We want to add a finger joint actuator to the catalogue: a small rotary drive for one knuckle of a robot hand. Our customers build hands and fit one per finger, about 3,000 a year in all. They have no room or time for a separate drive board, so it should take position commands over a serial line and do the rest itself. Unit cost should stay near €160.

It lies in the palm with its barrel in a round 13 mm cradle, and the knuckle axis runs across it. Keep it within 52 mm long without leads, 21 mm high, 16 mm wide over everything and 40 g. The finger's fork has cheeks 12 mm apart, each with a 5 mm bore and a 2 mm drive tongue, and an M2 screw ties them together through the axis. The palm holds the unit with two M1.6 screws a side, 4.1 mm apart, centred 7.7 mm under the knuckle axis and reaching 1.6 mm in. The hand gives 12 V, 2 A at most, two serial lines and a 3.3 V stop line through a five-way Pico-SPOX connector.

The finger is 80 mm long and carries 0.35 kg at its tip. We need 0.3 N m in steady work, 0.8 N m for two seconds, 340 degrees a second unloaded, and about 6 W at the steady load. It moves for a quarter of each minute, in rooms up to 40 °C, and the case must stay under 80 °C. If power or the stop line drops, the drive must go dead but the finger must keep its load. It should survive 15 N sideways on the fingertip, meet IP40, and last 500,000 grips without regreasing.

## Design

**What the finger asks of the drive**

The payload needs 0.35 kg × 9.81 × 0.08 m = 0.27 N m, inside the 0.3 N m rating. The peak of 0.8 N m is 10 N at the fingertip. A sideways push of 15 N makes a moment of 1.2 N m on the knuckle's bearings, more than the drive's own peak torque.

**Turning the corner and holding the grip**

1. **The motor lies along the palm.** Set across the knuckle, a motor would have to share 12 mm between the fork's cheeks with its gears. A motor strong enough here is 17 mm long.

2. **A worm turns the corner.** A 2:1 bevel pair is more efficient, but leaves 0.4 N m on the last planet carrier, 0.4 / (3 × 0.00245 m) = 54 N on each pin. With the worm it is about 22 N, even at a friction of 0.17. The bevel also needs a brake. The worm is single-start, module 0.4, 4.36 mm pitch diameter, with a 20-tooth wheel and 6.2 mm between axes. Its lead angle of 5.3° locks above a friction of about 0.09.

3. **The rotor has a detent.** Grease and vibration can lower friction. Two grooves in the stator iron hold the rotor with 0.4 mN m, or 11 mN m at the worm after 28.4:1. The payload could turn a frictionless worm with 68 N × 2.18 mm × tan 5.3° = 14 mN m, so very little friction closes the gap.

**Speed and torque from a 13 mm motor**

4. **A bought slotless motor kit gives 3.3 mN m/A.** At 12 V it runs at up to 12 / 0.0033 = 3,640 rad/s, or 34,700 rpm. The output needs 57 rpm, so about 600:1 is available.

5. **Two planetary stages stand before the worm.** Sun 9 and ring 39 give 5.33 a stage; the whole ratio is 5.33² × 20 = 569. One stage would ask about five times the motor torque. At an estimated 33% efficiency, 0.3 N m takes 0.3 / (569 × 0.33) = 1.6 mN m, or 0.5 A, and 0.8 N m takes 4.3 mN m, or 1.3 A.

6. **Both stages share one ring.** Module 0.2 leaves a 0.85 mm wall behind the teeth in a 10 mm tube.

**Two hundred newtons in a thumbnail-sized head**

7. **Thrust has its own bearings.** At peak the worm is pushed with 0.8 / 0.00402 m = 199 N. The 4 × 8 × 2 radial bearing is rated for 140 N at rest, so it slides in its seat and takes only side load. A 3 × 8 × 3.5 thrust ball bearing, rated at 590 N, takes the grip. A hard pad takes the release on the worm's domed nose. Pads are picked by thickness for 0.03 mm end play.

8. **The output runs in bronze bushes.** The sideways push gives 1,200 N mm / 7.5 mm = 160 N on each, already too much for a ball bearing 8 mm outside. Over 5 × 2.5 mm that is 13 MPa; the teeth add about 10, of 50 allowed.

9. **Wheel and shaft are one hardened piece.** A bronze ring on a 5 mm shaft would have only 1 mm under its teeth, and the tooth pressure, estimated at up to 2,100 MPa at peak, would crush bronze.

10. **The head is 11.8 mm wide.** Two bushes take 5 mm, the wheel room 5 mm and the outer walls 1.8 mm. The shaft stands 1.3 mm out on each side, with a 2 mm slot for the tongue and a bore that is 2.37 mm at its narrowest for the M2 screw.

**Electronics behind the motor**

11. **Two 8.1 mm boards stack under a 10 mm cap.** A board beside the can would foul the cradle. One carries the bridge and rotor angle sensor, the other the controller and regulator. Ten pins join them. A silicone pad passes their heat to the rear plate.

12. **Stopping needs no firmware.** The bridge is awake only while the stop line is fed. A thermistor on the winding sits in series with that line and cuts it by 130 °C.

13. **Five leads end in the keyed plug.** A grommet moulded on them passes a pull to the cap. Five sleeved wires from winding and thermistor pass through the rear plate.

**Making 3,000 a year near the cost aim**

- Head housing: metal injection moulded in stainless 304. Milling the crown, neck and crossing rooms from solid would take far more machine time. Moulding asks for 0.5° draft and 0.3 mm stock on seats, finished in three short set-ups.
- Output shaft: metal injection moulded in 16MnCr5, case-hardened, ground and phosphated. The wheel is throated on one half only, so it can screw out of its mould.
- Carriers, pinion and six planets: metal injection moulded in 42CrMo4. Pins and second sun come with their carriers, which saves pressing.
- Worm: turned 16MnCr5, case-hardened and ground.
- Cover, gearhead flange, ring gear, can and both plates: turned 304, all weldable; the ring is then broached.
- Rotor shaft: turned 420, hardened and ground. Balance rings: turned brass. Pad: turned 100Cr6, hardened and ground. Thrust washer: laser-cut 301 strip.
- Cap: moulded PA6. Headers: PPS-GF40 moulded round their pins. Lead seal: TPU moulded on the leads. Thermal pad: die-cut silicone.
- Bought: motor kit, bearings, bushes, wave washer, sensor magnet, thermistor, pins, sleeves and plug. The FR4 boards are populated to our layout.

**Closing it from the head backwards**

1. Build and balance the rotor. Close the motor with its two plates.
2. Put pad, nose bush and far output bush in the head, then the shaft, and the cover with its bush.
3. Screw the worm with its bearings into mesh from behind.
4. Add flange and ring gear, second carrier, planets, first carrier, planets and thrust washer, greasing as they go in.
5. Offer up the motor until the teeth drop in, and weld once it runs freely.
6. Fit thermal pad and driver board, and solder the stator wires. Solder the leads, with the seal already moulded on them, to the control board; then fit that board, cap and plug.
7. Run in, store the sensor angle and set the current limit.

With the cap warmed and slid back, boards and leads can be changed. The welded case can't be opened; worn gears mean a new unit.

**Check against the brief**

- Length 47.3 mm of 52, height 19.1 mm of 21, width 14.4 mm of 16: met.
- Cradle 13 mm, fork (4.97 mm journals, 2 mm slots), palm screws (M1.6, threaded 2.15 mm deep) and five-way connector: met; the head clears each cheek by 0.1 mm, or 0.05 mm with the shaft at the end of its play.
- Mass: about 37 g of 40 (3.7 cm³ of steel at 7.9 g/cm³, and 8 g of other parts), to be weighed.
- 0.35 kg at 80 mm, 0.3 and 0.8 N m: met by calculation at a friction of 0.1, with an estimated 16 K more in the winding after 2 s at peak; to be tested.
- 340 degrees a second: to be tested. It falls to about 280 at 0.3 N m.
- Supply: 12 V, with 1.6 A expected at most. A current limit set to 2 A, plus 0.02 A for the boards, could pass the 2 A allowed, so it must be capped lower. Steady power is (0.48 + 0.02) A × 12 V = 6 W with the boards, but a friction of 0.17 would take about 0.7 A, or 8.6 W, and call for a better polish or grease; to be tested.
- Case: estimated 35 K over the room, so 75 °C of 80, with 3.6 W lost in motion. Lifting 0.3 N m at 280 degrees a second loses 6 − 1.5 = 4.5 W, but the finger must come down as often as it lifts, and that loses less; to be tested.
- Dead on a stop or power cut: met, as the bridge then sleeps. Holding without power: met by calculation at rest, down to a friction of 0.02; to be tested under vibration. The detent may not catch a turning rotor, so a cut in mid-move must be worked out.
- 15 N sideways: met in the bushes, at about 23 MPa of 50; the palm screws' hold is to be tested.
- IP40: met; the gap round the shaft is 0.32 mm, and keeps out a 1 mm wire.
- 500,000 grips on one greasing: to be tested. Tooth wear is the main doubt, since the half throat gives a short contact line. If it is too fast, the wheel needs a full throat, cut instead of moulded.
- €160: not costed; quotes are needed. Moulded gears and head, standard bearings, and no brake or output encoder serve it, but the change that the knuckle's angle still needs, given below, will add to it.

Two open points and a miss remain. There is no slip clutch, so a push of over about 13 N in the finger's swing can mark the teeth; if the buyer expects more, the finger needs a slipping link. Backlash, end play and bush play add up to 0.11 / 4.02 rad, or 1.6° at the knuckle, which the rotor sensor can't see; the buyer has yet to say what play the hand allows. Nor does that sensor know the knuckle's angle at power-up, so the hand must first run the finger to a stop. That misses the brief, which asks the hand for position commands only, and it could let go a load kept through a power cut. Before release the unit must be made to keep or find that angle by itself, even after a cut in mid-move, without letting go its load. The model doesn't have this change yet: it still has only the rotor sensor to read the angle.

design.py (build123d, millimetres) builds the pieces and their assembly, and ends with product, the parts list, where each made piece names the folder of its shop programs. Its other words: bodies: what moves as one, the first standing still; joins: how the copies of a body hold; joints: a tree, each at 0 in the pose drawn; flexible: thin and springy; couples: gears, screws, belts and cables; cables: drawn only; order: each copy with the way it comes from, and how far; show: about six seconds of the product at work; stands: false if it is held, hung or bolted down; mounted: what a wall, door or bench holds; planet: wheels on a carrier; part_of: the larger machine; in_place: wound, tied or threaded where it sits; yearly: how many are made in a year; spec: the ratings, loads, sizes and flows of such a product; lead: screwed in along its way; drives: what moves each axis; tools: tool points with their payload. Part 1 of 2:

FILE: design.py
"""13 mm knuckle actuator for a robot hand: slotless motor, two planetary stages, worm head, built-in servo boards."""
from math import acos, asin, atan2, cos, degrees, hypot, pi, radians, sin, sqrt, tan

from build123d import *


# ---- Fits and edges
PILOT_PLAY = 0.02  # comes off each spigot that is welded in
GLUE_PLAY = 0.05
END_PLAY = 0.05
FLOAT = 0.2  # along a shaft where nothing is to bear, for the tolerances of the stack
SEAT_PLAY = 0.02  # in each close seat that is glued
SLIDE_PLAY = 0.01  # round each outer ring that must slide, ISO 286 G6
EDGE = 0.1
LEAD_IN, THIN_LEAD_IN = 0.3, 0.2  # the second where the wall leaves no more
DRAFT = 0.5  # degrees
SEAT_STOCK = 0.3  # moulded on seats and on the head's back, and machined off

# ---- Ball bearings, ISO 15 miniature series: bore, outside, width, outside of the inner ring, bore of the outer ring; ratings are usual catalogue values
WORM_BEARING = (4, 8, 2, 5.2, 6.8)  # MR84, slides in its seat and takes no thrust: 85 N at peak torque, static rating 140 N
MOTOR_BEARING = (1.5, 4, 2, 2.3, 3.4)  # 681XZZ
WORM_PRESS, ROTOR_PRESS = 0.002, 0.001  # at most, since journals and bores are graded and paired: under 100 MPa in the inner rings
JOURNAL_D, ROTOR_D = WORM_BEARING[0] + WORM_PRESS, MOTOR_BEARING[0] + ROTOR_PRESS
WORM_SEAT_D, FRONT_SEAT_D, REAR_SEAT_D = WORM_BEARING[1] + SLIDE_PLAY, MOTOR_BEARING[1] + SEAT_PLAY, MOTOR_BEARING[1] + SLIDE_PLAY
MOTOR_SEAT_L = MOTOR_BEARING[2]
RING_GAP, CAGE_RECESS = 0.2, 0.15  # balls, cage and shields are one band on the ring that stands still
WAVE_D, WAVE_BORE, WAVE_FREE_H, WAVE_H = 3.9, 3.3, 0.45, 0.3  # the wave washer clears the sensor's magnet, and preloads the motor's bearings with 0.9 N; drawn as a ring of its free height

# ---- The worm's thrust, 199 N at peak torque: a grip pushes it back on a thrust ball bearing, a release forward on a hard pad
THRUST_BORE, THRUST_D, THRUST_L = 3, 8, 3.5  # F3-8M, static rating 590 N
THRUST_WASHER_T, THRUST_RELIEF = 1.1, 0.2  # each washer clears shaft or seat by the relief
THRUST_GAP = 0.15  # to the radial bearing
PIVOT_SEAT_D, PIVOT_D, PIVOT_T = 3, 2.9, 0.5  # pads are ground in grades 0.02 apart, and picked to give the end play
PIVOT_R, WORM_END_PLAY = 15, 0.03  # the worm's domed nose presses with 1,300 MPa at peak torque

# ---- Sintered bronze bushes, where no ball bearing that fits would bear the load: bore, outside, length
NOSE_BORE, NOSE_SEAT_D, NOSE_SEAT_L = 2, 5, 2  # DIN 1850-3: 23 MPa at peak torque, of 50 allowed
OUTPUT_BORE, OUTPUT_SEAT_D, OUTPUT_SEAT_L = 5, 8, 2.5  # 10 MPa at peak torque, 26 with 20 N sideways on the fingertip as well
BUSH_PRESS, BUSH_PLAY = 0.02, 0.03  # ISO 286 r7 in H7; the play comes off the journal
NOSE_D, SHAFT_D = NOSE_BORE - BUSH_PLAY, OUTPUT_BORE - BUSH_PLAY

# ---- Head housing; its origin lies on the output axis
HEAD_W = 11.8
HEAD_H = 17.5
CROWN_R = 6.3
HEAD_NOSE = 6.2
HEAD_BACK = 8.1
NECK_H = 10
CREASE_R = 1.5
CHIN_R = 4.5
SHOULDER_R = 1
NAPE_R = 1
HEAD_EDGE_R = 0.5
HEAD_BOTTOM = CROWN_R - HEAD_H
SHOULDER_Z = HEAD_BOTTOM + NECK_H
CENTRES = -HEAD_BOTTOM - NECK_H / 2
WORM_AXIS = Axis((0, 0, -CENTRES), (1, 0, 0))
COVER_D = 9.5
SEAM_D, SEAM_H = 10.5, 0.12  # the bead round the cover, flush with the side
SHAFT_HOLE_D = 5.6
SIDE_WALL = 0.9
COVER_T = SIDE_WALL + OUTPUT_SEAT_L
COVER_SEAT_L = 2.6  # its shoulder stays clear of the worm's room
WHEEL_ROOM_D, COVER_NOSE_D = 9.2, 9.15
WHEEL_ROOM_W = HEAD_W - 2 * COVER_T
SPIGOT_D, SPIGOT_L = 8.7, 0.6  # of the gearhead's flange
WORM_SEAT_END = -3.9
WORM_ROOM_D, WORM_ROOM_END = 5.7, 2.6
NOSE_SEAT_END, NOSE_LEAD_IN = 4.8, 0.15
MOUNT_D, MOUNT_PITCH, MOUNT_CSK_D = 1.6, 0.35, 1.8  # ISO 261 M1.6
MOUNT_SPAN, MOUNT_DROP = 4.1, 7.7
MOUNT_THREAD_L, MOUNT_DRILL_L = 2.15, 2.7  # for screws that go in 1.6
MOUNT_CORE_D = MOUNT_D - MOUNT_PITCH
MOUNT_POINT_L = MOUNT_CORE_D / 2 * tan(radians(20))
MOUNTS = [(side * MOUNT_SPAN / 2, -MOUNT_DROP) for side in (-1, 1)]

# ---- Output shaft with the worm wheel cut on it
SHAFT_BORE = 2.5
SHAFT_PROUD = 1.3
SHAFT_L = HEAD_W + 2 * SHAFT_PROUD
SLOT_W, SLOT_H = 2, 0.8
SLOT_POSE = 7
FINGER_L = 80
HUB_D, HUB_L = 6.4, WHEEL_ROOM_W - 2 * END_PLAY  # its shoulders run on the bushes' ends
PRESSURE_ANGLE = 20
# The wheel is throated from its middle to one face, and plain helical to the other, so that it screws out of its mould
# It touches the worm along 1.4 to 2.9 mm of line: a mean of 800 to 1,300 MPa at rated torque (1,500 endured), 1,250 to 2,100 at peak (2,400 borne briefly)
# Its rim is too thin for a ring of bronze, whose teeth would yield at peak torque: it is hardened and phosphated, and the worm polished
WORM_MODULE, WHEEL_TEETH, WHEEL_W, WHEEL_TIP_D = 0.4, 20, 3.2, 9
WORM_BACKLASH = 0.05  # 0.7 degrees at the output

# ---- Worm; its origin lies under the output axis
WORM_PITCH_D = 4.36
LEAD_ANGLE = degrees(asin(WORM_MODULE / WORM_PITCH_D))
WORM_LEAD = pi * WORM_MODULE / cos(radians(LEAD_ANGLE))
WORM_TIP_D, WORM_ROOT_D = WORM_PITCH_D + 2 * WORM_MODULE, WORM_PITCH_D - 2.5 * WORM_MODULE
WORM_ROOT_W = WORM_LEAD / 2 - 2.5 * WORM_MODULE * tan(radians(PRESSURE_ANGLE))
THROAT_R, GORGE_R = WORM_PITCH_D / 2 - WORM_MODULE, WORM_PITCH_D / 2 + 1.25 * WORM_MODULE  # the wheel's tips and roots, about the worm's axis
WORM_L = 4.6
WORM_NECK_D = 3.2
WORM_COLLAR_D, WORM_COLLAR_L = 4.6, 0.4
NOSE_COLLAR_D = 2.8
TAIL_D, TAIL_FLATS, TAIL_L = THRUST_BORE - SEAT_PLAY, 2.2, 1.5

# ---- Gearhead flange
GEARHEAD_D = 10
FLANGE_L, FLANGE_LIP = 2, 0.6
FLANGE_NECK_D = 9.7
PILOT_D, FLANGE_PILOT_L = 8.8, 0.5
CARRIER_ROOM_D, HUB_ROOM_D = 7.2, 4.8

# ---- Planetary gearhead: two equal stages in one ring
RING_L = 7.3
MOTOR_PILOT_L = 0.7
MODULE, BACKLASH = 0.2, 0.02  # suns and planets this fine are moulded in steel; the backlash comes off each gear
SUN_TEETH, SUN_SHIFT, SUN_TIP_D = 9, 0.5, 2.35
PLANET_TEETH, PLANET_SHIFT, PLANET_TIP_D = 14, 0.4, 3.3
RING_TEETH, RING_SHIFT, RING_TIP_D, RING_ROOT_D = 39, 0.17, 7.5, 8.3
PLANETS, ORBIT_R = 3, 2.45
PLANET_W, PLANET_BORE, PIN_PLAY = 1.7, 1.4, 0.1
PIN_D, PIN_L, PIN_LEAD_IN = PLANET_BORE - PIN_PLAY, PLANET_W + END_PLAY, 0.15
CARRIER_D, CARRIER_T = 6.6, 1
CARRIER_HUB_D, CARRIER_HUB_L = 4.2, 0.6  # it stays clear of the thrust bearing over the worm's end play
CARRIER_PLAY = 0.15  # beyond the tips of each carrier's pins
STAGE_RATIO = 1 + RING_TEETH / SUN_TEETH
WASHER_D, WASHER_BORE, WASHER_T = 8.5, 3, 0.3
WASHER_SEAT_L = MOTOR_PILOT_L + WASHER_T + END_PLAY
BEAD_D, BEAD_L = 10.8, 0.8

# ---- Motor
MOTOR_D, MOTOR_L = 13, 17
SUPPLY_VOLTS, SUPPLY_AMPS = 12, 1.6  # the most that is drawn
PLATE_RIM = 0.5
PLATE_EDGE = 0.15
CAN_L = MOTOR_L - 2 * PLATE_RIM
CAN_BORE = 12.2
PLATE_SPIGOT_L = 1.2
PLATE_HOLE_D = 3.3
BOSS_D = 5.2
CAP_SPIGOT_BORE, CAP_SPIGOT_L = 7.4, 1.5  # stays clear of the driver board's pads
BOARD_SEAT_L, KEYWAY_W = 0.7, 2.5  # in the spigot's end: they centre and clock the driver board
SENSOR_ROOM_D, SENSOR_RECESS = 4.6, 0.5  # the land round it takes the thermal pad
PHASE_HOLE_D = 0.7
ROTOR_BORE, MAGNET_BORE = MOTOR_BEARING[0] + GLUE_PLAY, ROTOR_D + SEAT_PLAY
PINION_BORE, PINION_FLAT = 0.8, 0.28  # the flat from the axis
STUB_D, STUB_FLAT = PINION_BORE - GLUE_PLAY, PINION_FLAT - GLUE_PLAY / 2
MAGNET_D, MAGNET_L = 6.4, 10
SPACER_D, SPACER_NOSE_D, SPACER_L, SPACER_NOSE_L = 5.5, 2.2, 0.8, 0.2
IRON_BORE, IRON_L = 9.2, 11.6  # the magnet's 49 uWb give 1.6 T in the yoke
DETENT_W, DETENT_H = 2, 0.15  # two grooves in the iron's bore hold the magnet with 0.4 mN m when the current is off
WINDING_BORE, WINDING_L, WINDING_GAP = 7, 11.8, 0.3  # 68 skewed turns a phase of 0.16 wire fill 45% of it: 3.3 mN m/A, 4.2 ohm between phases
THERMISTOR_L, THERMISTOR_W = 1, 0.5
TARGET_D, TARGET_L = 3, 1  # the sensor's magnet

# ---- Cap, boards and leads; angles are seen from behind, 90 at the top
CAP_D, CAP_L, CAP_EDGE_R = 10, 6.6, 0.6
CAP_WALL, CAP_INNER_R = 0.6, 0.2
CAP_BORE = CAP_D - 2 * CAP_WALL
WINDOW_W, GROMMET_SQUEEZE = 1.3, 0.15
GROMMET_FOOT_W, GROMMET_COLLAR_W, GROMMET_COLLAR_T = 1.3, 1.9, 0.7
BOARD_D, BOARD_T, BOARD_GAP = 8.1, 0.8, 2.1  # the cap clears the control board's edge and its tallest part by 0.3
BOARD_SEAT_D = BOARD_D + SEAT_PLAY  # the boards are routed to size or up to 0.1 under
KEY_W, KEY_H, KEY_R = 1.7, 0.25, 0.5
PAD_R, PAD_HOLE_D = 3.1, 0.5
LINK_D, LINK_PROUD = 0.4, 0.4
LINK_L = BOARD_GAP + 2 * (BOARD_T + LINK_PROUD)
HEADER_W = 1.2
HEADER_RELIEF_AT, HEADER_RELIEF_W, HEADER_RELIEF_H = 233, 1.2, 0.6  # over a capacitor of the driver board
LEFT_LINKS = {"INW": 150, "INV": 170, "INU": 190, "ANGLE": 210, "GND": 256}
RIGHT_LINKS = {"ENABLE": -47, "SENSE_W": -28, "SENSE_V": -9, "+3V3": 10, "VM": 30}
LINKS = {**LEFT_LINKS, **RIGHT_LINKS}
PHASES = {"U": 93, "V": 112, "W": 131}
THERMISTOR_ENDS = {"AWAKE": 275, "ENABLE": 294}
THERMISTOR_AT = sum(THERMISTOR_ENDS.values()) / 2
STATOR_ENDS = {**THERMISTOR_ENDS, **PHASES}
LEADS = {"TX_SWCLK": 50, "RX_SWDIO": 70, "VM": 90, "GND": 110, "RUN": 130}
LEAD_D = 0.6
PHASE_D, THERMISTOR_WIRE_D, SLEEVE_BORE, SLEEVE_L = 0.35, 0.15, 0.45, 1.8
PLUG_L, PLUG_W, PLUG_H, PLUG_PITCH = 5, 9, 3.2, 1.5  # Molex Pico-SPOX 87439
PLUG_WAYS = ["VM", "RX_SWDIO", "TX_SWCLK", "GND", "RUN"]
PLUG_KEY, PLUG_CAVITY = 0.6, 0.8
PLUG_X, PLUG_Y = -92, 4

# ---- Thermal pad: soft, tacky, insulating gap-filler silicone of 5 W/m K, between driver board and rear plate
THERMAL_D, THERMAL_T = 7.2, 1  # it is squeezed to 0.8, and drawn at its free thickness
THERMAL_GAP_W = 2.8  # for the winding's ends
THERMAL_NOTCH_W, THERMAL_NOTCH_AT, THERMAL_NOTCH_R = 2, 2.9, 0.5  # for the thermistor's wires

# ---- Stations along the motor's axis, from the output axis
AXIS_Z = MOTOR_D / 2
OUTPUT_Z = AXIS_Z + CENTRES
NOSE_BUSH_X = NOSE_SEAT_END - NOSE_SEAT_L
NOSE_COLLAR_X = NOSE_BUSH_X - FLOAT
WORM_COLLAR_X = WORM_SEAT_END - FLOAT
WORM_BEARING_X = WORM_COLLAR_X - WORM_BEARING[2]
WORM_SHOULDER_X = WORM_BEARING_X - THRUST_GAP
THRUST_X = WORM_SHOULDER_X - THRUST_L
WORM_NOSE_X = NOSE_SEAT_END - WORM_END_PLAY
RING_X = -HEAD_BACK - FLANGE_L
MOTOR_X = RING_X - RING_L
MOTOR_END_X = MOTOR_X - MOTOR_L
WASHER_X = MOTOR_X + MOTOR_PILOT_L
CARRIER_1_X = WASHER_X + WASHER_T + CARRIER_PLAY + PIN_L
CARRIER_2_X = CARRIER_1_X + CARRIER_T + CARRIER_PLAY + PIN_L
FLANGE_WALL_X = CARRIER_2_X + CARRIER_T + FLOAT
WORM_TAIL_X = CARRIER_2_X + CARRIER_T + CARRIER_HUB_L - TAIL_L
PINION_X = CARRIER_1_X - CARRIER_PLAY - END_PLAY
PINION_L = PLANET_W + 2 * END_PLAY
STATOR_X = MOTOR_X - PLATE_RIM - PLATE_SPIGOT_L
REAR_BEARING_X = STATOR_X - 2 * SPACER_L - MAGNET_L
TARGET_X = REAR_BEARING_X - MOTOR_SEAT_L - EDGE
ROTOR_L = PINION_X - TARGET_X + TARGET_L
REAR_PLATE_L = REAR_BEARING_X - MOTOR_END_X
WINDING_END_X = STATOR_X - WINDING_GAP - WINDING_L
DRIVER_X = MOTOR_END_X - CAP_SPIGOT_L + BOARD_SEAT_L
CONTROL_X = DRIVER_X - BOARD_T - BOARD_GAP
CAP_END_X = MOTOR_END_X - CAP_L
HEADROOM = CONTROL_X - BOARD_T - CAP_END_X - CAP_WALL


def polar(r, angle):
    return r * cos(radians(angle)), r * sin(radians(angle))


def stepped(start, *steps, slope=0, plane=Plane.XZ):
    """Half section of a stepped round: from start, each (diameter, end) runs on to its end, and narrows on the way by slope degrees."""
    corners, z = [(0, start)], start
    for d, end in steps:
        corners += [(d / 2, z), (d / 2 - (end - z) * tan(radians(slope)), end)]
        z = end
    with BuildSketch(plane) as section:
        with BuildLine():
            Polyline(*corners, (0, z), close=True)
        make_face()
    return section.sketch


def rims(piece, *places):
    """The round edges about z at each (diameter, z)."""
    return [e for e in piece.edges().filter_by(GeomType.CIRCLE) for d, z in places
            if abs(e.radius - d / 2) < 1e-4 and (e.arc_center - Vector(0, 0, z)).length < 1e-4]


def flank(module, teeth, shift, root_d, tip_d, backlash):
    """An involute flank from root to tip, as (radius, degrees from the tooth's middle)."""
    slope, pitch_r = tan(radians(PRESSURE_ANGLE)), module * teeth / 2
    base_r = pitch_r / sqrt(1 + slope ** 2)
    involute = lambda r: tan(acos(base_r / r)) - acos(base_r / r)
    half = (pi / 2 + 2 * shift * slope) / teeth - backlash / 2 / pitch_r + involute(pitch_r)
    foot = max(base_r, root_d / 2)
    radii = [foot + (tip_d / 2 - foot) * (k / 4) ** 1.5 for k in range(5)]
    return [(root_d / 2, degrees(half))] * (foot > root_d / 2) + [(r, degrees(half - involute(r))) for r in radii]


def toothed(teeth, side, plane=Plane.XY, turn=0):
    """A gear's outline, with a tooth at the angle turn."""
    (root_r, root_a), (tip_r, _) = side[0], side[-1]
    with BuildSketch(plane) as gear:
        with BuildLine():
            for k in range(teeth):
                middle = turn + 360 * k / teeth
                up, down = ([polar(r, middle + way * a) for r, a in side] for way in (-1, 1))
                for points in (up, down):
                    Spline(*points[-5:])
                    if len(points) > 5:
                        Line(*points[:2])
                ThreePointArc(up[-1], polar(tip_r, middle), down[-1])
                ThreePointArc(down[0], polar(root_r, middle + 180 / teeth), polar(root_r, middle + 360 / teeth - root_a))
        make_face()
    return gear.sketch


SUN_ROOT_D = MODULE * (SUN_TEETH - 2.5 + 2 * SUN_SHIFT)
PLANET_ROOT_D = MODULE * (PLANET_TEETH - 2.5 + 2 * PLANET_SHIFT)
WHEEL_PITCH_D = WHEEL_TEETH * WORM_LEAD / pi
SUN_FLANK = flank(MODULE, SUN_TEETH, SUN_SHIFT, SUN_ROOT_D, SUN_TIP_D, BACKLASH)
PLANET_FLANK = flank(MODULE, PLANET_TEETH, PLANET_SHIFT, PLANET_ROOT_D, PLANET_TIP_D, BACKLASH)
RING_FLANK = flank(MODULE, RING_TEETH, RING_SHIFT, RING_TIP_D, RING_ROOT_D, -BACKLASH)


def tooth_lead_in(tip_d, z, way):
    """What is taken off a gear's teeth at its end face z, which looks along way, so that they find their gaps."""
    r = tip_d / 2
    with BuildSketch(Plane.XZ) as corner:
        with BuildLine():
            Polyline((r - LEAD_IN - EDGE, z + way * EDGE), (r + EDGE, z + way * EDGE), (r + EDGE, z - way * (LEAD_IN + EDGE)), close=True)
        make_face()
    return corner.sketch


def wheel_gap(z):
    """A gap of the worm wheel, z off its middle. In the throat it is what the worm's thread sweeps as the two roll, with the backlash."""
    pitch_r, rise, slope = WHEEL_PITCH_D / 2, WORM_LEAD / 2 / pi, tan(radians(PRESSURE_ANGLE))
    wrap, helix = max(z, 0), min(z, 0) * tan(radians(LEAD_ANGLE))
    tip, root = (sqrt(r ** 2 - wrap ** 2) for r in (WORM_TIP_D / 2, GORGE_R))

    def swept(side, h, off=1):
        """The point of the thread's flank that is h from the worm's axis: where it meets the wheel's flank (off 1), or lies deepest in the gap (0)."""
        r = hypot(h, wrap)
        on_worm = rise * atan2(wrap, h) + helix + side * (WORM_LEAD / 4 + WORM_BACKLASH / 2 - (r - WORM_PITCH_D / 2) * slope)
        along = off * (h + pitch_r - CENTRES) / (rise * wrap / r ** 2 + side * slope * h / r)
        return polar(hypot(CENTRES - h, along), degrees(atan2(along, CENTRES - h) + (on_worm - along) / pitch_r))

    with BuildSketch(Plane.XY.offset(z)) as gap:
        with BuildLine():
            for side in (-1, 1):
                Spline(*[swept(side, tip + (THROAT_R - tip) * k / 4) for k in range(5)])
                Spline(swept(side, tip), swept(side, root, 0.4), swept(side, root, 0))
            Line(swept(-1, root, 0), swept(1, root, 0))
            Line(swept(-1, THROAT_R), swept(1, THROAT_R))
        make_face()
    return gap.sketch


def head_outline(y):
    """The head's section at y, with its draft: crown, flat nose, round chin, and the neck that takes the gearhead."""
    lean = -y * tan(radians(DRAFT))
    r, nose, back, top, bottom = CROWN_R + lean, HEAD_NOSE + lean, -HEAD_BACK - SEAT_STOCK - lean, SHOULDER_Z + lean, HEAD_BOTTOM - lean
    crease, nape = (nose, sqrt(r ** 2 - nose ** 2)), (-sqrt(r ** 2 - top ** 2), top)
    chin, shoulder = (nose, bottom), (back, top)
    with BuildSketch(Plane.XZ.offset(-y)) as outline:
        with BuildLine():
            Polyline(crease, chin, (back, bottom), shoulder, nape)
            ThreePointArc(nape, (0, r), crease)
        make_face()
        for corner, radius in ((crease, CREASE_R + lean), (chin, CHIN_R + lean), (shoulder, SHOULDER_R + lean), (nape, NAPE_R - lean)):
            fillet(outline.vertices().sort_by_distance(corner)[0], radius)
    return outline.sketch


def wheel_room():
    """As moulded, from the cover's side: wheel room and bush seat, with their stock."""
    return stepped(-HEAD_W / 2, (WHEEL_ROOM_D - EDGE, WHEEL_ROOM_W / 2), (OUTPUT_SEAT_D - SEAT_STOCK, HEAD_W / 2 - SIDE_WALL), slope=DRAFT, plane=Plane.XY)


def seam_valleys():
    """What lies over the bead round the cover: it rises from a fine valley on each side."""
    side, inner, outer = -HEAD_W / 2, COVER_D / 2, SEAM_D / 2
    with BuildSketch() as valleys:
        with BuildLine():
            bead = ThreePointArc((inner, side + SEAM_H), ((inner + outer) / 2, side + SEAM_H / 6), (outer, side + SEAM_H))
            Polyline(bead @ 1, (outer + SEAM_H, side), (0, side), (0, side + SEAM_H), bead @ 0)
        make_face()
    return valleys.sketch


def worm_room():
    """As moulded, from the back: bearing seat with its stock, worm room, and the seats of bush and pad with theirs."""
    return stepped(-HEAD_BACK - 3 * SEAT_STOCK, (WORM_SEAT_D - SEAT_STOCK, WORM_SEAT_END), (WORM_ROOM_D, WORM_ROOM_END),
                   (NOSE_SEAT_D - SEAT_STOCK, NOSE_SEAT_END), (PIVOT_SEAT_D - SEAT_STOCK, NOSE_SEAT_END + PIVOT_T - EDGE),
                   slope=DRAFT, plane=Plane((0, 0, -CENTRES), x_dir=(0, 0, -1), z_dir=(0, -1, 0)))


def make_head_moulding():
    with BuildPart() as head:
        loft([head_outline(-HEAD_W / 2), head_outline(HEAD_W / 2)], ruled=True)
        fillet([e for side in head.faces().filter_by(Axis.Y) for e in side.edges()], HEAD_EDGE_R)
        revolve(wheel_room(), Axis.Y, mode=Mode.SUBTRACT)
        revolve(seam_valleys(), Axis.Y, mode=Mode.SUBTRACT)
        revolve(worm_room(), WORM_AXIS, mode=Mode.SUBTRACT)
        with Locations(Plane.ZX.offset(HEAD_W / 2)):
            Hole(SHAFT_HOLE_D / 2, SIDE_WALL)
    return head.part


def make_head_housing():
    back = Plane((-HEAD_BACK, 0, -CENTRES), x_dir=(0, 0, -1), z_dir=(-1, 0, 0))
    with BuildPart() as head:
        add(make_head_moulding())
        split(bisect_by=back, keep=Keep.BOTTOM)
        # Cover seat, wheel room, and the seat of the far output bush
        with Locations(Plane.XZ.offset(HEAD_W / 2)):
            CounterBoreHole(WHEEL_ROOM_D / 2, COVER_D / 2, COVER_SEAT_L, COVER_T + WHEEL_ROOM_W)
        with Locations(Plane.XZ.offset(-WHEEL_ROOM_W / 2)):
            CounterSinkHole(OUTPUT_SEAT_D / 2, OUTPUT_SEAT_D / 2 + LEAD_IN, OUTPUT_SEAT_L, 90)
        # Seats of the flange, and of the worm's bearing, bush and pad
        with Locations(back):
            CounterSinkHole(SPIGOT_D / 2, SPIGOT_D / 2 + EDGE, SPIGOT_L + END_PLAY, 90)
        with Locations(back.offset(-SPIGOT_L - END_PLAY)):
            CounterSinkHole(WORM_SEAT_D / 2, WORM_SEAT_D / 2 + THIN_LEAD_IN, HEAD_BACK + WORM_SEAT_END - SPIGOT_L - END_PLAY, 90)
        with Locations(back.offset(-HEAD_BACK - WORM_ROOM_END)):
            Hole(NOSE_SEAT_D / 2, NOSE_SEAT_END - WORM_ROOM_END)
            Hole(PIVOT_SEAT_D / 2, NOSE_SEAT_END + PIVOT_T - WORM_ROOM_END)
            Cone(NOSE_SEAT_D / 2, NOSE_SEAT_D / 2 + NOSE_LEAD_IN, NOSE_LEAD_IN, align=(Align.CENTER, Align.CENTER, Align.MAX), mode=Mode.SUBTRACT)
        # Two blind tapped holes a side
        with Locations(*[Plane((x, way * HEAD_W / 2, z), z_dir=(0, way, 0)) for x, z in MOUNTS for way in (-1, 1)]):
            CounterSinkHole(MOUNT_D / 2, MOUNT_CSK_D / 2, MOUNT_THREAD_L, 90)
            Hole(MOUNT_CORE_D / 2, MOUNT_DRILL_L)
            with Locations((0, 0, -MOUNT_DRILL_L - MOUNT_POINT_L / 2)):
                Cone(0, MOUNT_CORE_D / 2, MOUNT_POINT_L, mode=Mode.SUBTRACT)
    return head.part


def make_head_cover():
    d = COVER_D - PILOT_PLAY
    with BuildPart() as cover:
        revolve(stepped(0, (d, COVER_SEAT_L), (COVER_NOSE_D, COVER_T)), Axis.Z)
        revolve(stepped(0, (SHAFT_HOLE_D, SIDE_WALL), (OUTPUT_SEAT_D, COVER_T)), Axis.Z, mode=Mode.SUBTRACT)
        chamfer(rims(cover, (OUTPUT_SEAT_D, COVER_T)), LEAD_IN)
        chamfer(rims(cover, (d, 0), (COVER_NOSE_D, COVER_T)), EDGE)
    return cover.part


def make_output_shaft():
    with BuildPart() as gap:
        for way in (-1, 1):
            loft([wheel_gap(way * (WHEEL_W + EDGE) * k / 8) for k in range(5)])
    with BuildPart() as shaft:
        revolve(stepped(-SHAFT_L / 2, (SHAFT_D, -HUB_L / 2), (HUB_D, -WHEEL_W / 2), (WHEEL_TIP_D, WHEEL_W / 2), (HUB_D, HUB_L / 2), (SHAFT_D, SHAFT_L / 2)), Axis.Z)
        chamfer(rims(shaft, (SHAFT_D, -SHAFT_L / 2), (SHAFT_D, SHAFT_L / 2)), EDGE)
        # Throat and teeth wrap round the worm
        with BuildSketch(Plane.XZ), Locations((CENTRES, -WHEEL_W / 2)):
            SlotCenterToCenter(WHEEL_W, 2 * THROAT_R, rotation=90)
        revolve(axis=Axis.Z, mode=Mode.SUBTRACT)
        with PolarLocations(0, WHEEL_TEETH, 180 / WHEEL_TEETH):
            add(gap.part, mode=Mode.SUBTRACT)
        for end in (Plane.XZ, Plane.XZ.reverse()):
            revolve(stepped(-SHAFT_L / 2, (SHAFT_BORE, 0), slope=DRAFT, plane=end), Axis.Z, mode=Mode.SUBTRACT)
        with Locations((0, 0, -SHAFT_L / 2), (0, 0, SHAFT_L / 2)):
            Box(HUB_D, SLOT_W, 2 * SLOT_H, mode=Mode.SUBTRACT)
    return shaft.part


def make_worm():
    root_r, top_r = WORM_ROOT_D / 2, WORM_TIP_D / 2 + EDGE
    top_w = WORM_ROOT_W + 2 * (top_r - root_r) * tan(radians(PRESSURE_ANGLE))
    with BuildPart() as groove:
        with BuildLine() as turn:
            Helix(WORM_LEAD, WORM_LEAD, WORM_PITCH_D / 2)
        with BuildSketch(Plane.XZ):
            Polygon((root_r, -WORM_ROOT_W / 2), (top_r, -top_w / 2), (top_r, top_w / 2), (root_r, WORM_ROOT_W / 2), align=None)
        sweep(path=turn.line, is_frenet=True)
    with BuildPart() as worm:
        revolve(stepped(WORM_TAIL_X, (TAIL_D, WORM_SHOULDER_X), (JOURNAL_D, WORM_COLLAR_X), (WORM_COLLAR_D, WORM_COLLAR_X + WORM_COLLAR_L),
                        (WORM_NECK_D, -WORM_L / 2), (WORM_TIP_D, WORM_L / 2), (NOSE_COLLAR_D, NOSE_COLLAR_X), (NOSE_D, WORM_NOSE_X)), Axis.Z)
        chamfer(rims(worm, (TAIL_D, WORM_TAIL_X), (NOSE_D, WORM_NOSE_X)), THIN_LEAD_IN)
        chamfer(rims(worm, (JOURNAL_D, WORM_SHOULDER_X)), EDGE)
        chamfer(rims(worm, (WORM_TIP_D, WORM_L / 2)), LEAD_IN)
        with Locations((0, 0, WORM_NOSE_X - PIVOT_R)):
            Sphere(PIVOT_R, rotation=(90, 0, 0), mode=Mode.INTERSECT)
        with Locations(*[(0, 0, (k + 0.5) * WORM_LEAD) for k in range(-3, 2)]):
            add(groove.part, mode=Mode.SUBTRACT)
        with BuildSketch(Plane.XY.offset(WORM_TAIL_X)):
            Circle(TAIL_D)
            Rectangle(2 * TAIL_D, TAIL_FLATS, mode=Mode.SUBTRACT)
        extrude(amount=TAIL_L, mode=Mode.SUBTRACT)
    return worm.part


def make_gearhead_flange():
    spigot, pilot, start = SPIGOT_D - PILOT_PLAY, PILOT_D - PILOT_PLAY, -FLANGE_L - FLANGE_PILOT_L
    with BuildPart() as flange:
        revolve(stepped(start, (pilot, -FLANGE_L), (GEARHEAD_D, FLANGE_LIP - FLANGE_L), (FLANGE_NECK_D, 0), (spigot, SPIGOT_L)), Axis.Z)
        # The wall between the carrier's room and the seat backs the thrust bearing
        revolve(stepped(start, (CARRIER_ROOM_D, HEAD_BACK + FLANGE_WALL_X), (HUB_ROOM_D, HEAD_BACK + THRUST_X), (THRUST_D + SEAT_PLAY, SPIGOT_L)),
                Axis.Z, mode=Mode.SUBTRACT)
        chamfer(rims(flange, (spigot, SPIGOT_L), (THRUST_D + SEAT_PLAY, SPIGOT_L), (pilot, start)), EDGE)
    return flange.part


def make_ring_gear():
    """Both ends are alike, so it goes in either way round."""
    with BuildPart() as ring:
        revolve(stepped(0, (GEARHEAD_D, RING_L)), Axis.Z)
        revolve(stepped(0, (PILOT_D, WASHER_SEAT_L), (CARRIER_ROOM_D, RING_L - WASHER_SEAT_L), (PILOT_D, RING_L)), Axis.Z, mode=Mode.SUBTRACT)
        chamfer(rims(ring, *[(d, z) for d in (PILOT_D, GEARHEAD_D) for z in (0, RING_L)]), EDGE)
        chamfer(rims(ring, (CARRIER_ROOM_D, WASHER_SEAT_L), (CARRIER_ROOM_D, RING_L - WASHER_SEAT_L)), LEAD_IN + (RING_TIP_D - CARRIER_ROOM_D) / 2)
        extrude(toothed(RING_TEETH, RING_FLANK, turn=180 / RING_TEETH), RING_L, mode=Mode.SUBTRACT)
    return ring.part


def make_planet():
    with BuildPart() as planet:
        extrude(toothed(PLANET_TEETH, PLANET_FLANK), PLANET_W)
        for z, way in ((0, -1), (PLANET_W, 1)):
            revolve(tooth_lead_in(PLANET_TIP_D, z, way), Axis.Z, mode=Mode.SUBTRACT)
        Hole(PLANET_BORE / 2)
        chamfer(rims(planet, (PLANET_BORE, 0), (PLANET_BORE, PLANET_W)), EDGE)
    return planet.part


def flatted(d, flat):
    with BuildSketch() as section:
        Circle(d / 2)
        with Locations((flat + d / 2, 0)):
            Rectangle(d, d, mode=Mode.SUBTRACT)
    return section.sketch


def make_pinion():
    with BuildPart() as pinion:
        extrude(toothed(SUN_TEETH, SUN_FLANK), -PINION_L)
        revolve(tooth_lead_in(SUN_TIP_D, 0, 1), Axis.Z, mode=Mode.SUBTRACT)
        extrude(flatted(PINION_BORE, PINION_FLAT), -PINION_L, mode=Mode.SUBTRACT)
    return pinion.part


def planet_pins():
    with BuildSketch() as pins:
        with PolarLocations(ORBIT_R, PLANETS):
            Circle(PIN_D / 2)
    return pins.sketch


def make_first_carrier():
    with BuildPart() as carrier:
        revolve(stepped(0, (CARRIER_D, CARRIER_T)), Axis.Z)
        extrude(planet_pins(), -PIN_L)
        chamfer(carrier.edges().group_by(Axis.Z)[0], PIN_LEAD_IN)
        # Sun of the second stage
        extrude(toothed(SUN_TEETH, SUN_FLANK, Plane.XY.offset(CARRIER_T)), PLANET_W)
        revolve(tooth_lead_in(SUN_TIP_D, CARRIER_T + PLANET_W, 1), Axis.Z, mode=Mode.SUBTRACT)
    return carrier.part


def tail_socket():
    with BuildSketch() as socket:
        Circle((TAIL_D + GLUE_PLAY) / 2)
        Rectangle(CARRIER_D, TAIL_FLATS + GLUE_PLAY, mode=Mode.INTERSECT)
    return socket.sketch


def make_second_carrier():
    with BuildPart() as carrier:
        revolve(stepped(0, (CARRIER_D, CARRIER_T), (CARRIER_HUB_D, CARRIER_T + CARRIER_HUB_L)), Axis.Z)
        extrude(planet_pins(), -PIN_L)
        chamfer(carrier.edges().group_by(Axis.Z)[0], PIN_LEAD_IN)
        extrude(tail_socket(), CARRIER_T + CARRIER_HUB_L, mode=Mode.SUBTRACT)
        chamfer(carrier.faces().sort_by(Axis.Z)[-1].inner_wires()[0].edges(), THIN_LEAD_IN)
    return carrier.part


def make_thrust_washer():
    return make_sleeve(WASHER_D, WASHER_BORE, WASHER_T)


def make_pivot_pad():
    with BuildPart() as disc:
        revolve(stepped(0, (PIVOT_D, PIVOT_T)), Axis.Z)
    return disc.part


def make_front_plate():
    spigot, pilot, seat = CAN_BORE - PILOT_PLAY, PILOT_D - PILOT_PLAY, FRONT_SEAT_D
    start = -PLATE_RIM - PLATE_SPIGOT_L
    with BuildPart() as plate:
        revolve(stepped(start, (spigot, -PLATE_RIM), (MOTOR_D, 0), (pilot, MOTOR_PILOT_L)), Axis.Z)
        revolve(stepped(start, (seat, start + MOTOR_SEAT_L), (PLATE_HOLE_D, MOTOR_PILOT_L)), Axis.Z, mode=Mode.SUBTRACT)
        chamfer(rims(plate, (spigot, start), (seat, start)), LEAD_IN)
        chamfer(rims(plate, (MOTOR_D, 0)), PLATE_EDGE)
        chamfer(rims(plate, (pilot, MOTOR_PILOT_L)), EDGE)
    return plate.part


def make_motor_can():
    with BuildPart() as can:
        revolve(stepped(0, (MOTOR_D, CAN_L)), Axis.Z)
        Hole(CAN_BORE / 2)
        chamfer(can.edges().filter_by(GeomType.CIRCLE), EDGE)
    return can.part


def make_rear_plate():
    spigot, rim, seat = CAN_BORE - PILOT_PLAY, CAP_BORE - GLUE_PLAY, REAR_SEAT_D
    inner = PLATE_RIM + PLATE_SPIGOT_L
    with BuildPart() as plate:
        revolve(stepped(-CAP_SPIGOT_L, (rim, 0), (MOTOR_D, PLATE_RIM), (spigot, inner), (BOSS_D, REAR_PLATE_L)), Axis.Z)
        revolve(stepped(-CAP_SPIGOT_L, (BOARD_SEAT_D, BOARD_SEAT_L - CAP_SPIGOT_L), (CAP_SPIGOT_BORE, 0), (SENSOR_ROOM_D, SENSOR_RECESS),
                        (PLATE_HOLE_D, REAR_PLATE_L - MOTOR_SEAT_L - WAVE_H), (seat, REAR_PLATE_L)), Axis.Z, mode=Mode.SUBTRACT)
        chamfer(rims(plate, (spigot, inner), (seat, REAR_PLATE_L)), LEAD_IN)
        chamfer(rims(plate, (MOTOR_D, 0)), PLATE_EDGE)
        chamfer(rims(plate, (BOARD_SEAT_D, -CAP_SPIGOT_L)), EDGE)
        with Locations(*wire_holes()):
            Hole(PHASE_HOLE_D / 2)
        with Locations((rim / 2, 0, -CAP_SPIGOT_L)):
            Box(KEYWAY_W, KEYWAY_W, 2 * BOARD_SEAT_L, mode=Mode.SUBTRACT)
    return plate.part


def wire_holes():
    """Where the ends of winding and thermistor pass the rear plate, in line with their pads."""
    return [polar(PAD_R, 270 - angle) for angle in STATOR_ENDS.values()]


def make_rotor_shaft():
    with BuildPart() as shaft:
        revolve(stepped(-ROTOR_L, (ROTOR_D, -PINION_L)), Axis.Z)
        extrude(flatted(STUB_D, STUB_FLAT), -PINION_L)
        chamfer(rims(shaft, (ROTOR_D, -ROTOR_L)), LEAD_IN)
        chamfer(rims(shaft, (STUB_D, 0)), EDGE)
    return shaft.part


def make_balance_ring():
    with BuildPart() as ring:
        revolve(stepped(0, (SPACER_D, SPACER_L - SPACER_NOSE_L), (SPACER_NOSE_D, SPACER_L)), Axis.Z)
        Hole(ROTOR_BORE / 2)
    return ring.part


def pad_arc(first, last, width, z):
    """A band along the pad circle, with round ends."""
    with BuildSketch(Plane.XY.offset(z)) as band:
        with BuildLine(mode=Mode.PRIVATE):
            arc = CenterArc((0, 0), PAD_R, first, last - first)
        SlotArc(arc, width)
    return band.sketch


def round_leads(width, z):
    return pad_arc(min(LEADS.values()), max(LEADS.values()), width, z)


def make_cap():
    with BuildPart() as cap:
        revolve(stepped(0, (CAP_D, CAP_L), slope=DRAFT), Axis.Z)
        fillet(cap.edges().sort_by(Axis.Z)[-1], CAP_EDGE_R)
        revolve(stepped(0, (CAP_BORE, CAP_L - CAP_WALL), slope=DRAFT), Axis.Z, mode=Mode.SUBTRACT)
        fillet(cap.faces().filter_by(Axis.Z).sort_by(Axis.Z)[1].edges(), CAP_INNER_R)
        chamfer(rims(cap, (CAP_BORE, 0)), THIN_LEAD_IN)
        extrude(round_leads(WINDOW_W, CAP_L), -2 * CAP_WALL, dir=(0, 0, 1), mode=Mode.SUBTRACT)
    return cap.part


def make_lead_seal():
    """Grommet, moulded on the leads: its foot stands on the control board, and its collar passes a pull to the cap."""
    with BuildPart() as seal:
        extrude(round_leads(GROMMET_FOOT_W, 0), HEADROOM, dir=(0, 0, 1))
        extrude(round_leads(GROMMET_COLLAR_W, HEADROOM - GROMMET_COLLAR_T), GROMMET_COLLAR_T, dir=(0, 0, 1))
        extrude(round_leads(WINDOW_W + GROMMET_SQUEEZE, HEADROOM), CAP_WALL, dir=(0, 0, 1))
        chamfer(seal.edges().group_by(Axis.Z)[-1], GROMMET_SQUEEZE)
        with Locations(*[polar(PAD_R, angle) for angle in LEADS.values()]):
            Hole(LEAD_D / 2)
    return seal.part


def link_header(angles):
    """Moulded round link pins: it holds them upright and sets the gap between the boards."""
    with BuildPart() as header:
        extrude(pad_arc(min(angles), max(angles), HEADER_W, 0), BOARD_GAP, dir=(0, 0, 1))
        if min(angles) < HEADER_RELIEF_AT < max(angles):
            with PolarLocations(PAD_R, 1, HEADER_RELIEF_AT):
                Box(2 * HEADER_W, HEADER_RELIEF_W, 2 * HEADER_RELIEF_H, mode=Mode.SUBTRACT)
        with Locations(*[polar(PAD_R, angle) for angle in angles]):
            Hole(LINK_D / 2)
    return header.part


def make_left_header():
    return link_header(LEFT_LINKS.values())


def make_right_header():
    return link_header(RIGHT_LINKS.values())


def board_outline(keyed):
    with BuildSketch() as outline:
        Circle(BOARD_D / 2)
        if keyed:
            Rectangle(KEY_W, BOARD_D, align=(Align.CENTER, Align.MAX))
            fillet(outline.vertices().group_by(Axis.Y)[1], KEY_R)
            Circle(BOARD_D / 2 + KEY_H, mode=Mode.INTERSECT)
    return outline.sketch


def make_board(wires, keyed):
    with BuildPart() as board:
        extrude(board_outline(keyed), BOARD_T)
        with Locations(*[polar(PAD_R, angle) for angle in (*LINKS.values(), *wires.values())]):
            Hole(PAD_HOLE_D / 2)
    return board.part


def make_driver_board():
    return make_board(STATOR_ENDS, keyed=True)


def make_control_board():
    return make_board(LEADS, keyed=False)


def make_thermal_pad():
    """An open ring round the angle sensor, which passes the boards' heat to the motor's case."""
    outward = (Align.MIN, Align.CENTER)
    with BuildPart() as ring:
        with BuildSketch():
            Circle(THERMAL_D / 2)
            Circle(SENSOR_ROOM_D / 2, mode=Mode.SUBTRACT)
            with PolarLocations(0, 1, PHASES["V"]):
                Rectangle(THERMAL_D, THERMAL_GAP_W, align=outward, mode=Mode.SUBTRACT)
            with PolarLocations(THERMAL_NOTCH_AT, 1, THERMISTOR_AT):
                RectangleRounded(THERMAL_D, THERMAL_NOTCH_W, THERMAL_NOTCH_R, align=outward, mode=Mode.SUBTRACT)
        extrude(amount=THERMAL_T)
    return ring.part


def make_stator_iron():
    with BuildPart() as iron:
        add(make_sleeve(CAN_BORE - GLUE_PLAY, IRON_BORE, IRON_L))
        with BuildSketch():
            Circle(IRON_BORE / 2 + DETENT_H)
            Rectangle(MOTOR_D, DETENT_W, mode=Mode.INTERSECT)
        extrude(amount=IRON_L, mode=Mode.SUBTRACT)
    return iron.part


def make_thermistor():
    with BuildPart() as thermistor:
        Box(THERMISTOR_W, THERMISTOR_L, THERMISTOR_W, align=(Align.CENTER, Align.CENTER, Align.MIN))
    return thermistor.part


def make_sleeve(d, bore, length, edge=0, mouth=0):
    with BuildPart() as sleeve:
        with BuildSketch():
            Circle(d / 2)
            Circle(bore / 2, mode=Mode.SUBTRACT)
        extrude(amount=length)
        if edge:
            chamfer(rims(sleeve, (d, 0), (d, length)), edge)
        if mouth:
            chamfer(rims(sleeve, (bore, 0), (bore, length)), mouth)
    return sleeve.part


def make_bearing(bore, outside, width, inner, race):
    """The outer ring with the balls, and the inner ring."""
    with BuildPart() as outer:
        revolve(stepped(0, (outside, width)), Axis.Z)
        revolve(stepped(0, (race, CAGE_RECESS), (inner + RING_GAP, width - CAGE_RECESS), (race, width)), Axis.Z, mode=Mode.SUBTRACT)
        chamfer(rims(outer, (outside, 0), (outside, width)), EDGE)
    return outer.part, make_sleeve(inner, bore, width)


def make_thrust_bearing():
    """The housing washer with the balls, and the shaft washer."""
    with BuildPart() as fixed:
        revolve(stepped(0, (THRUST_D, THRUST_WASHER_T), (THRUST_D - THRUST_RELIEF, THRUST_L - THRUST_WASHER_T)), Axis.Z)
        Hole((THRUST_BORE + THRUST_RELIEF) / 2)
        chamfer(rims(fixed, (THRUST_D, 0)), THIN_LEAD_IN)
    return fixed.part, make_sleeve(THRUST_D - THRUST_RELIEF, THRUST_BORE, THRUST_WASHER_T, EDGE)


def make_link_pin():
    with BuildPart() as pin:
        revolve(stepped(0, (LINK_D, LINK_L)), Axis.Z)
        chamfer(pin.edges().filter_by(GeomType.CIRCLE), LINK_D / 3)
    return pin.part


def make_sealing_bead():
    with BuildPart() as bead:
        with BuildSketch(Plane.XZ):
            with BuildLine():
                corner = Polyline((GEARHEAD_D / 2, BEAD_L), (GEARHEAD_D / 2, 0), (BEAD_D / 2, 0))
                RadiusArc(corner @ 0, corner @ 1, 2 * BEAD_L)
            make_face()
        revolve(axis=Axis.Z)
    return bead.part


def make_plug():
    with BuildPart() as plug:
        Box(PLUG_L, PLUG_W, PLUG_H, align=(Align.MAX, Align.CENTER, Align.MIN))
        with BuildSketch(Plane.XY.offset(PLUG_H)):
            with Locations(*[(-PLUG_L / 2, side * (PLUG_W / 2 - PLUG_KEY)) for side in (-1, 1)]):
                Rectangle(PLUG_L, PLUG_KEY)
        extrude(amount=PLUG_KEY)
        with BuildSketch(Plane.YZ.offset(-PLUG_L)):
            with Locations((0, PLUG_H / 2)), GridLocations(PLUG_PITCH, 0, len(LEADS), 1):
                Rectangle(PLUG_CAVITY, PLUG_CAVITY)
        extrude(amount=PLUG_L / 2, mode=Mode.SUBTRACT)
    return plug.part


def on_axis(x, turn=0):
    """A piece's z along the motor's axis, toward the head."""
    return Location((x, 0, AXIS_Z), (0, 90, 0)) * Rot(0, 0, turn)


def rearward(x):
    """A piece's z along the motor's axis, toward the leads; its y is up."""
    return Location(Plane((x, 0, AXIS_Z), x_dir=(0, -1, 0), z_dir=(-1, 0, 0)))


def across(y):
    """A piece's z along the output axis, toward the far side."""
    return Location((0, y, OUTPUT_Z), (-90, 0, 0))


def planet_places(carrier_x, turn):
    spin = 180 / PLANET_TEETH - turn * RING_TEETH / PLANET_TEETH
    x = carrier_x - (PIN_L + CARRIER_PLAY + PLANET_W) / 2
    return [on_axis(x, turn + 360 * k / PLANETS) * Pos(ORBIT_R, 0, 0) * Rot(0, 0, spin) for k in range(PLANETS)]


def pad(x, angle):
    u, v = polar(PAD_R, angle)
    return [x, -u, AXIS_Z + v]

WORM_POSE = -WHEEL_TEETH * SLOT_POSE
CARRIER_POSE = WORM_POSE * STAGE_RATIO
ROTOR_POSE = CARRIER_POSE * STAGE_RATIO
PLANET_PLACES = planet_places(CARRIER_1_X, CARRIER_POSE) + planet_places(CARRIER_2_X, WORM_POSE)
THERMISTOR_PLACE = rearward(WINDING_END_X) * Rot(0, 0, THERMISTOR_AT) * Pos((WINDING_BORE + IRON_BORE) / 4, 0, 0)

if __name__ == "__main__":
    output_bush = make_sleeve(OUTPUT_SEAT_D + BUSH_PRESS, OUTPUT_BORE, OUTPUT_SEAT_L, EDGE, THIN_LEAD_IN)
    thrust_outer, thrust_inner = make_thrust_bearing()
    worm_outer, worm_inner = make_bearing(*WORM_BEARING)
    motor_outer, motor_inner = make_bearing(*MOTOR_BEARING)
    output_seats = [across(WHEEL_ROOM_W / 2), across(SIDE_WALL - HEAD_W / 2)]
    motor_seats = [on_axis(STATOR_X), rearward(REAR_BEARING_X)]
    planet, balance_ring, link_pin = make_planet(), make_balance_ring(), make_link_pin()
    wire_sleeve = make_sleeve(PHASE_HOLE_D - GLUE_PLAY, SLEEVE_BORE, SLEEVE_L)
    assembly = Compound(children=[
        Location((0, 0, OUTPUT_Z)) * make_head_housing(),  # Head housing
        across(-HEAD_W / 2) * make_head_cover(),  # Head cover
        Location((0, 0, OUTPUT_Z), (90, 0, SLOT_POSE)) * make_output_shaft(),  # Output shaft
        *[place * output_bush for place in output_seats],  # Output bush
        on_axis(0, WORM_POSE) * make_worm(),  # Worm
        on_axis(NOSE_BUSH_X) * make_sleeve(NOSE_SEAT_D + BUSH_PRESS, NOSE_BORE, NOSE_SEAT_L, EDGE),  # Nose bush
        on_axis(NOSE_SEAT_END) * make_pivot_pad(),  # Pivot pad
        on_axis(WORM_BEARING_X) * worm_outer,  # Worm bearing outer
        on_axis(WORM_BEARING_X) * worm_inner,  # Worm bearing inner
        on_axis(THRUST_X) * thrust_outer,  # Thrust bearing outer
        rearward(WORM_SHOULDER_X) * thrust_inner,  # Thrust bearing inner
        on_axis(-HEAD_BACK) * make_gearhead_flange(),  # Gearhead flange
        on_axis(MOTOR_X) * make_ring_gear(),  # Ring gear
        on_axis(CARRIER_2_X, WORM_POSE) * make_second_carrier(),  # Second carrier
        on_axis(CARRIER_1_X, CARRIER_POSE) * make_first_carrier(),  # First carrier
        on_axis(PINION_X, ROTOR_POSE) * make_pinion(),  # Pinion
        *[place * planet for place in PLANET_PLACES],  # Planet
        on_axis(WASHER_X) * make_thrust_washer(),  # Thrust washer
        on_axis(MOTOR_X) * make_sealing_bead(),  # Sealing bead
        on_axis(MOTOR_X) * make_front_plate(),  # Front plate
        on_axis(MOTOR_END_X + PLATE_RIM) * make_motor_can(),  # Motor can
        on_axis(MOTOR_END_X) * make_rear_plate(),  # Rear plate
        rearward(STATOR_X) * make_stator_iron(),  # Stator iron
        rearward(STATOR_X - WINDING_GAP) * make_sleeve(IRON_BORE, WINDING_BORE, WINDING_L),  # Stator winding
        THERMISTOR_PLACE * make_thermistor(),  # Thermistor
        on_axis(PINION_X, ROTOR_POSE) * make_rotor_shaft(),  # Rotor shaft
        rearward(STATOR_X - SPACER_L) * make_sleeve(MAGNET_D, MAGNET_BORE, MAGNET_L, EDGE),  # Rotor magnet
        on_axis(STATOR_X - SPACER_L) * balance_ring,  # Balance ring-1
        rearward(REAR_BEARING_X + SPACER_L) * balance_ring,  # Balance ring-2
        *[place * motor_outer for place in motor_seats],  # Motor bearing outer
        *[place * motor_inner for place in motor_seats],  # Motor bearing inner
        rearward(REAR_BEARING_X - MOTOR_SEAT_L) * make_sleeve(WAVE_D, WAVE_BORE, WAVE_FREE_H),  # Wave washer
        rearward(TARGET_X) * make_sleeve(TARGET_D, ROTOR_BORE, TARGET_L, EDGE),  # Sensor magnet
        *[on_axis(MOTOR_END_X) * Pos(*at) * wire_sleeve for at in wire_holes()],  # Wire sleeve
        rearward(DRIVER_X + THERMAL_T) * make_thermal_pad(),  # Thermal pad
        rearward(DRIVER_X) * make_driver_board(),  # Driver board
        rearward(CONTROL_X) * make_control_board(),  # Control board
        rearward(DRIVER_X - BOARD_T) * make_left_header(),  # Left header
        rearward(DRIVER_X - BOARD_T) * make_right_header(),  # Right header
        *[rearward(DRIVER_X + LINK_PROUD) * Pos(*polar(PAD_R, angle)) * link_pin for angle in LINKS.values()],  # Link pin
        rearward(MOTOR_END_X) * make_cap(),  # Cap
        rearward(CONTROL_X - BOARD_T) * make_lead_seal(),  # Lead seal
        Location((PLUG_X, PLUG_Y, 0)) * make_plug(),  # Plug
    ])

# Each lead's colour, and the way it lies from the cap to the plug
LEAD_RUNS = {
    "TX_SWCLK": ("#7fb2ea plastic", [(-46, 0.2, 8.9), (-49.8, 0.6, 7.7), (-54.1, 0.6, 5.9), (-59.1, 0.4, 3.7), (-64, 0.4, 2), (-68.1, 0.4, 1.3), (-75.7, 0.5, 0.4)]),
    "RX_SWDIO": ("#f4d23c plastic", [(-47, 1.1, 9.3), (-51.4, 1.5, 8.4), (-54.9, 1.2, 7.3), (-59.3, 0.4, 5.6), (-63.8, -0.3, 3.3), (-68.7, -0.7, 1.3), (-74.5, -0.5, 0.4)]),
    "GND": ("black plastic", [(-47.9, 1.9, 8.9), (-52.4, 2.5, 8.1), (-56.1, 2.4, 7.3), (-61, 2, 5.5), (-65.8, 1.6, 3.1), (-71.6, 1.6, 0.9), (-77.6, 2.2, 0.5)]),
    "VM": ("#e0342f plastic", [(-47.5, 2.4, 9.6), (-51.6, 2.2, 8.9), (-55.4, 1.6, 7.9), (-59.8, 0.8, 6.3), (-64.2, 0, 4.5), (-68.7, -0.8, 2.5), (-73.6, -1.4, 1)]),
    "RUN": ("#b4d8f0 plastic", [(-48.3, 3.2, 9.1), (-52.7, 3.3, 8.3), (-57.1, 3.3, 7), (-62.4, 3.4, 5.1), (-67.9, 3.8, 3.1), (-72.4, 4.6, 2), (-78.4, 6.2, 2), (-83.8, 7.5, 3)]),
}


def lead(net):
    finish, run = LEAD_RUNS[net]
    plug = [PLUG_X, PLUG_Y + PLUG_PITCH * (PLUG_WAYS.index(net) - (len(PLUG_WAYS) - 1) / 2), PLUG_H / 2]
    points = [pad(CAP_END_X, LEADS[net]), *run, plug]
    bends = [["frame", list(at), list((Vector(*after) - Vector(*before)).normalized())] for before, at, after in zip(points, points[1:], points[2:])]
    return {"d": LEAD_D, "finish": finish,
            "through": [["frame", pad(CONTROL_X - BOARD_T, LEADS[net]), BEHIND], ["frame", points[0], BEHIND], *bends, ["frame", plug, BEHIND]]}


def stator_wire(d, start, angle):
    return {"d": d, "finish": "copper",
            "through": [["frame", at, BEHIND] for at in (start, pad(MOTOR_END_X + PLATE_RIM + PLATE_SPIGOT_L, angle), pad(DRIVER_X, angle))]}


def winding_end(angle):
    u, v = polar(WINDING_BORE / 2 + EDGE, angle)
    return stator_wire(PHASE_D, [WINDING_END_X, -u, AXIS_Z + v], angle)


def thermistor_end(side, angle):
    start = THERMISTOR_PLACE * Pos(-THERMISTOR_W / 2, side * THERMISTOR_L / 2, THERMISTOR_W / 2)
    return stator_wire(THERMISTOR_WIRE_D, list(start.position), angle)


def made(folder, material, finish):
    return {"folder": folder, "material": material, "finish": finish}


def bearing(name, bought, outer_grams, inner_grams):
    return {f"{name} bearing {ring}": {"bought": bought, "material": "bearing steel 100Cr6", "finish": "steel", "grams": grams}
            for ring, grams in (("outer", outer_grams), ("inner", inner_grams))}


def rings(name, k=1):
    return [f"{name} bearing outer-{k}", f"{name} bearing inner-{k}"]


def put(copies, way, travel):
    return {"put": copies, "from": way, "travel": travel}


AHEAD, BEHIND, NEAR, FAR = [1, 0, 0], [-1, 0, 0], [0, -1, 0], [0, 1, 0]
STAINLESS, ALLOY, GEAR_STEEL = "stainless steel 304", "alloy steel 42CrMo4", "case-hardening steel 16MnCr5"
MOTOR_KIT = "frameless slotless brushless motor 12 x 12, 12 V 5 W, 3.3 mNm/A, with detent"
PLANET_NUMBERS = range(1, 2 * PLANETS + 1)
WIRE_SLEEVES = [f"Wire sleeve-{k + 1}" for k in range(len(STATOR_ENDS))]
LINK_PINS = [f"Link pin-{k + 1}" for k in range(len(LINKS))]
HEADERS = {"Left header": LINK_PINS[:len(LEFT_LINKS)], "Right header": LINK_PINS[len(LEFT_LINKS):]}

product = {
    "name": "13 mm integrated MCP joint actuator",
    "yearly": 3000,
    "part_of": "dexterous robot hand",
    "stands": False,
    "mounted": ["Head housing-1"],
    "pieces": {
        "Head housing": made("head_housing", STAINLESS, "stainless steel"),
        "Head cover": made("head_cover", STAINLESS, "stainless steel"),
        "Output shaft": made("output_shaft", GEAR_STEEL, "blackened steel"),
        "Worm": made("worm", GEAR_STEEL, "steel"),
        "Pivot pad": made("pivot_pad", "bearing steel 100Cr6", "steel"),
        "Gearhead flange": made("gearhead_flange", STAINLESS, "stainless steel"),
        "Ring gear": made("ring_gear", STAINLESS, "stainless steel"),
        "Second carrier": made("second_carrier", ALLOY, "steel"),
        "First carrier": made("first_carrier", ALLOY, "steel"),
        "Pinion": made("pinion", ALLOY, "steel"),
        "Planet": made("planet", ALLOY, "steel"),
        "Thrust washer": made("thrust_washer", "stainless spring steel 301", "stainless steel"),
        "Front plate": made("front_plate", STAINLESS, "stainless steel"),
        "Motor can": made("motor_can", STAINLESS, "stainless steel"),
        "Rear plate": made("rear_plate", STAINLESS, "stainless steel"),
        "Rotor shaft": made("rotor_shaft", "stainless steel 420", "steel"),
        "Balance ring": made("balance_ring", "brass C360", "brass"),
        "Cap": made("cap", "PA6", "black plastic"),
        "Lead seal": made("lead_seal", "TPU", "black plastic"),
        "Left header": made("left_header", "PPS-GF40", "black plastic"),
        "Right header": made("right_header", "PPS-GF40", "black plastic"),
        "Thermal pad": made("thermal_pad", "silicone", "grey rubber"),
        "Driver board": made("driver_board", "FR4", "green plastic"),
        "Control board": made("control_board", "FR4", "green plastic"),
        **bearing("Worm", "ball bearing MR84 4 x 8 x 2", 0.26, 0.13),
        **bearing("Thrust", "thrust ball bearing F3-8M 3 x 8 x 3.5", 0.56, 0.33),
        **bearing("Motor", "ball bearing 681XZZ 1.5 x 4 x 2", 0.1, 0.03),
        "Nose bush": {"bought": "oil-filled sintered bronze bush 2 x 5 x 2", "material": "sintered bronze", "finish": "bronze", "grams": 0.22},
        "Output bush": {"bought": "oil-filled sintered bronze bush 5 x 8 x 2.5", "material": "sintered bronze", "finish": "bronze", "grams": 0.5},
        "Wave washer": {"bought": "bearing preload wave washer 3.9 x 3.3 x 0.05, 0.45 high", "material": "stainless spring steel 301", "finish": "stainless steel",
                        "grams": 0.002, "flexible": True},
        "Stator iron": {"bought": MOTOR_KIT, "material": "steel", "finish": "dark grey paint", "grams": 4.2},
        "Stator winding": {"bought": MOTOR_KIT, "material": "copper", "finish": "copper", "grams": 1.6},
        "Thermistor": {"bought": "PTC thermistor on leads, 10 kohm cold, 4.7 Mohm at 130 C", "material": "ceramic", "finish": "black plastic", "grams": 0.0013},
        "Rotor magnet": {"bought": MOTOR_KIT, "material": "neodymium", "finish": "nickel", "grams": 2.3},
        "Sensor magnet": {"bought": "ring magnet 3 x 1.55 x 1, diametral, N35SH", "material": "neodymium", "finish": "nickel", "grams": 0.04},
        "Link pin": {"bought": "tinned board-to-board pin 0.4 x 4.5", "material": "brass C260", "finish": "tin", "grams": 0.005},
        "Sealing bead": {"bought": "black epoxy resin", "material": "epoxy resin", "finish": "black plastic", "grams": 0.01},
        "Wire sleeve": {"bought": "polyimide insulating sleeve 0.65 x 0.45 x 1.8", "material": "polyimide", "finish": "orange plastic", "grams": 0.001},
        "Plug": {"bought": "Molex Pico-SPOX 87439-0500 keyed plug, 5 ways, 2 A", "material": "PA6", "finish": "white plastic", "grams": 0.2},
    },
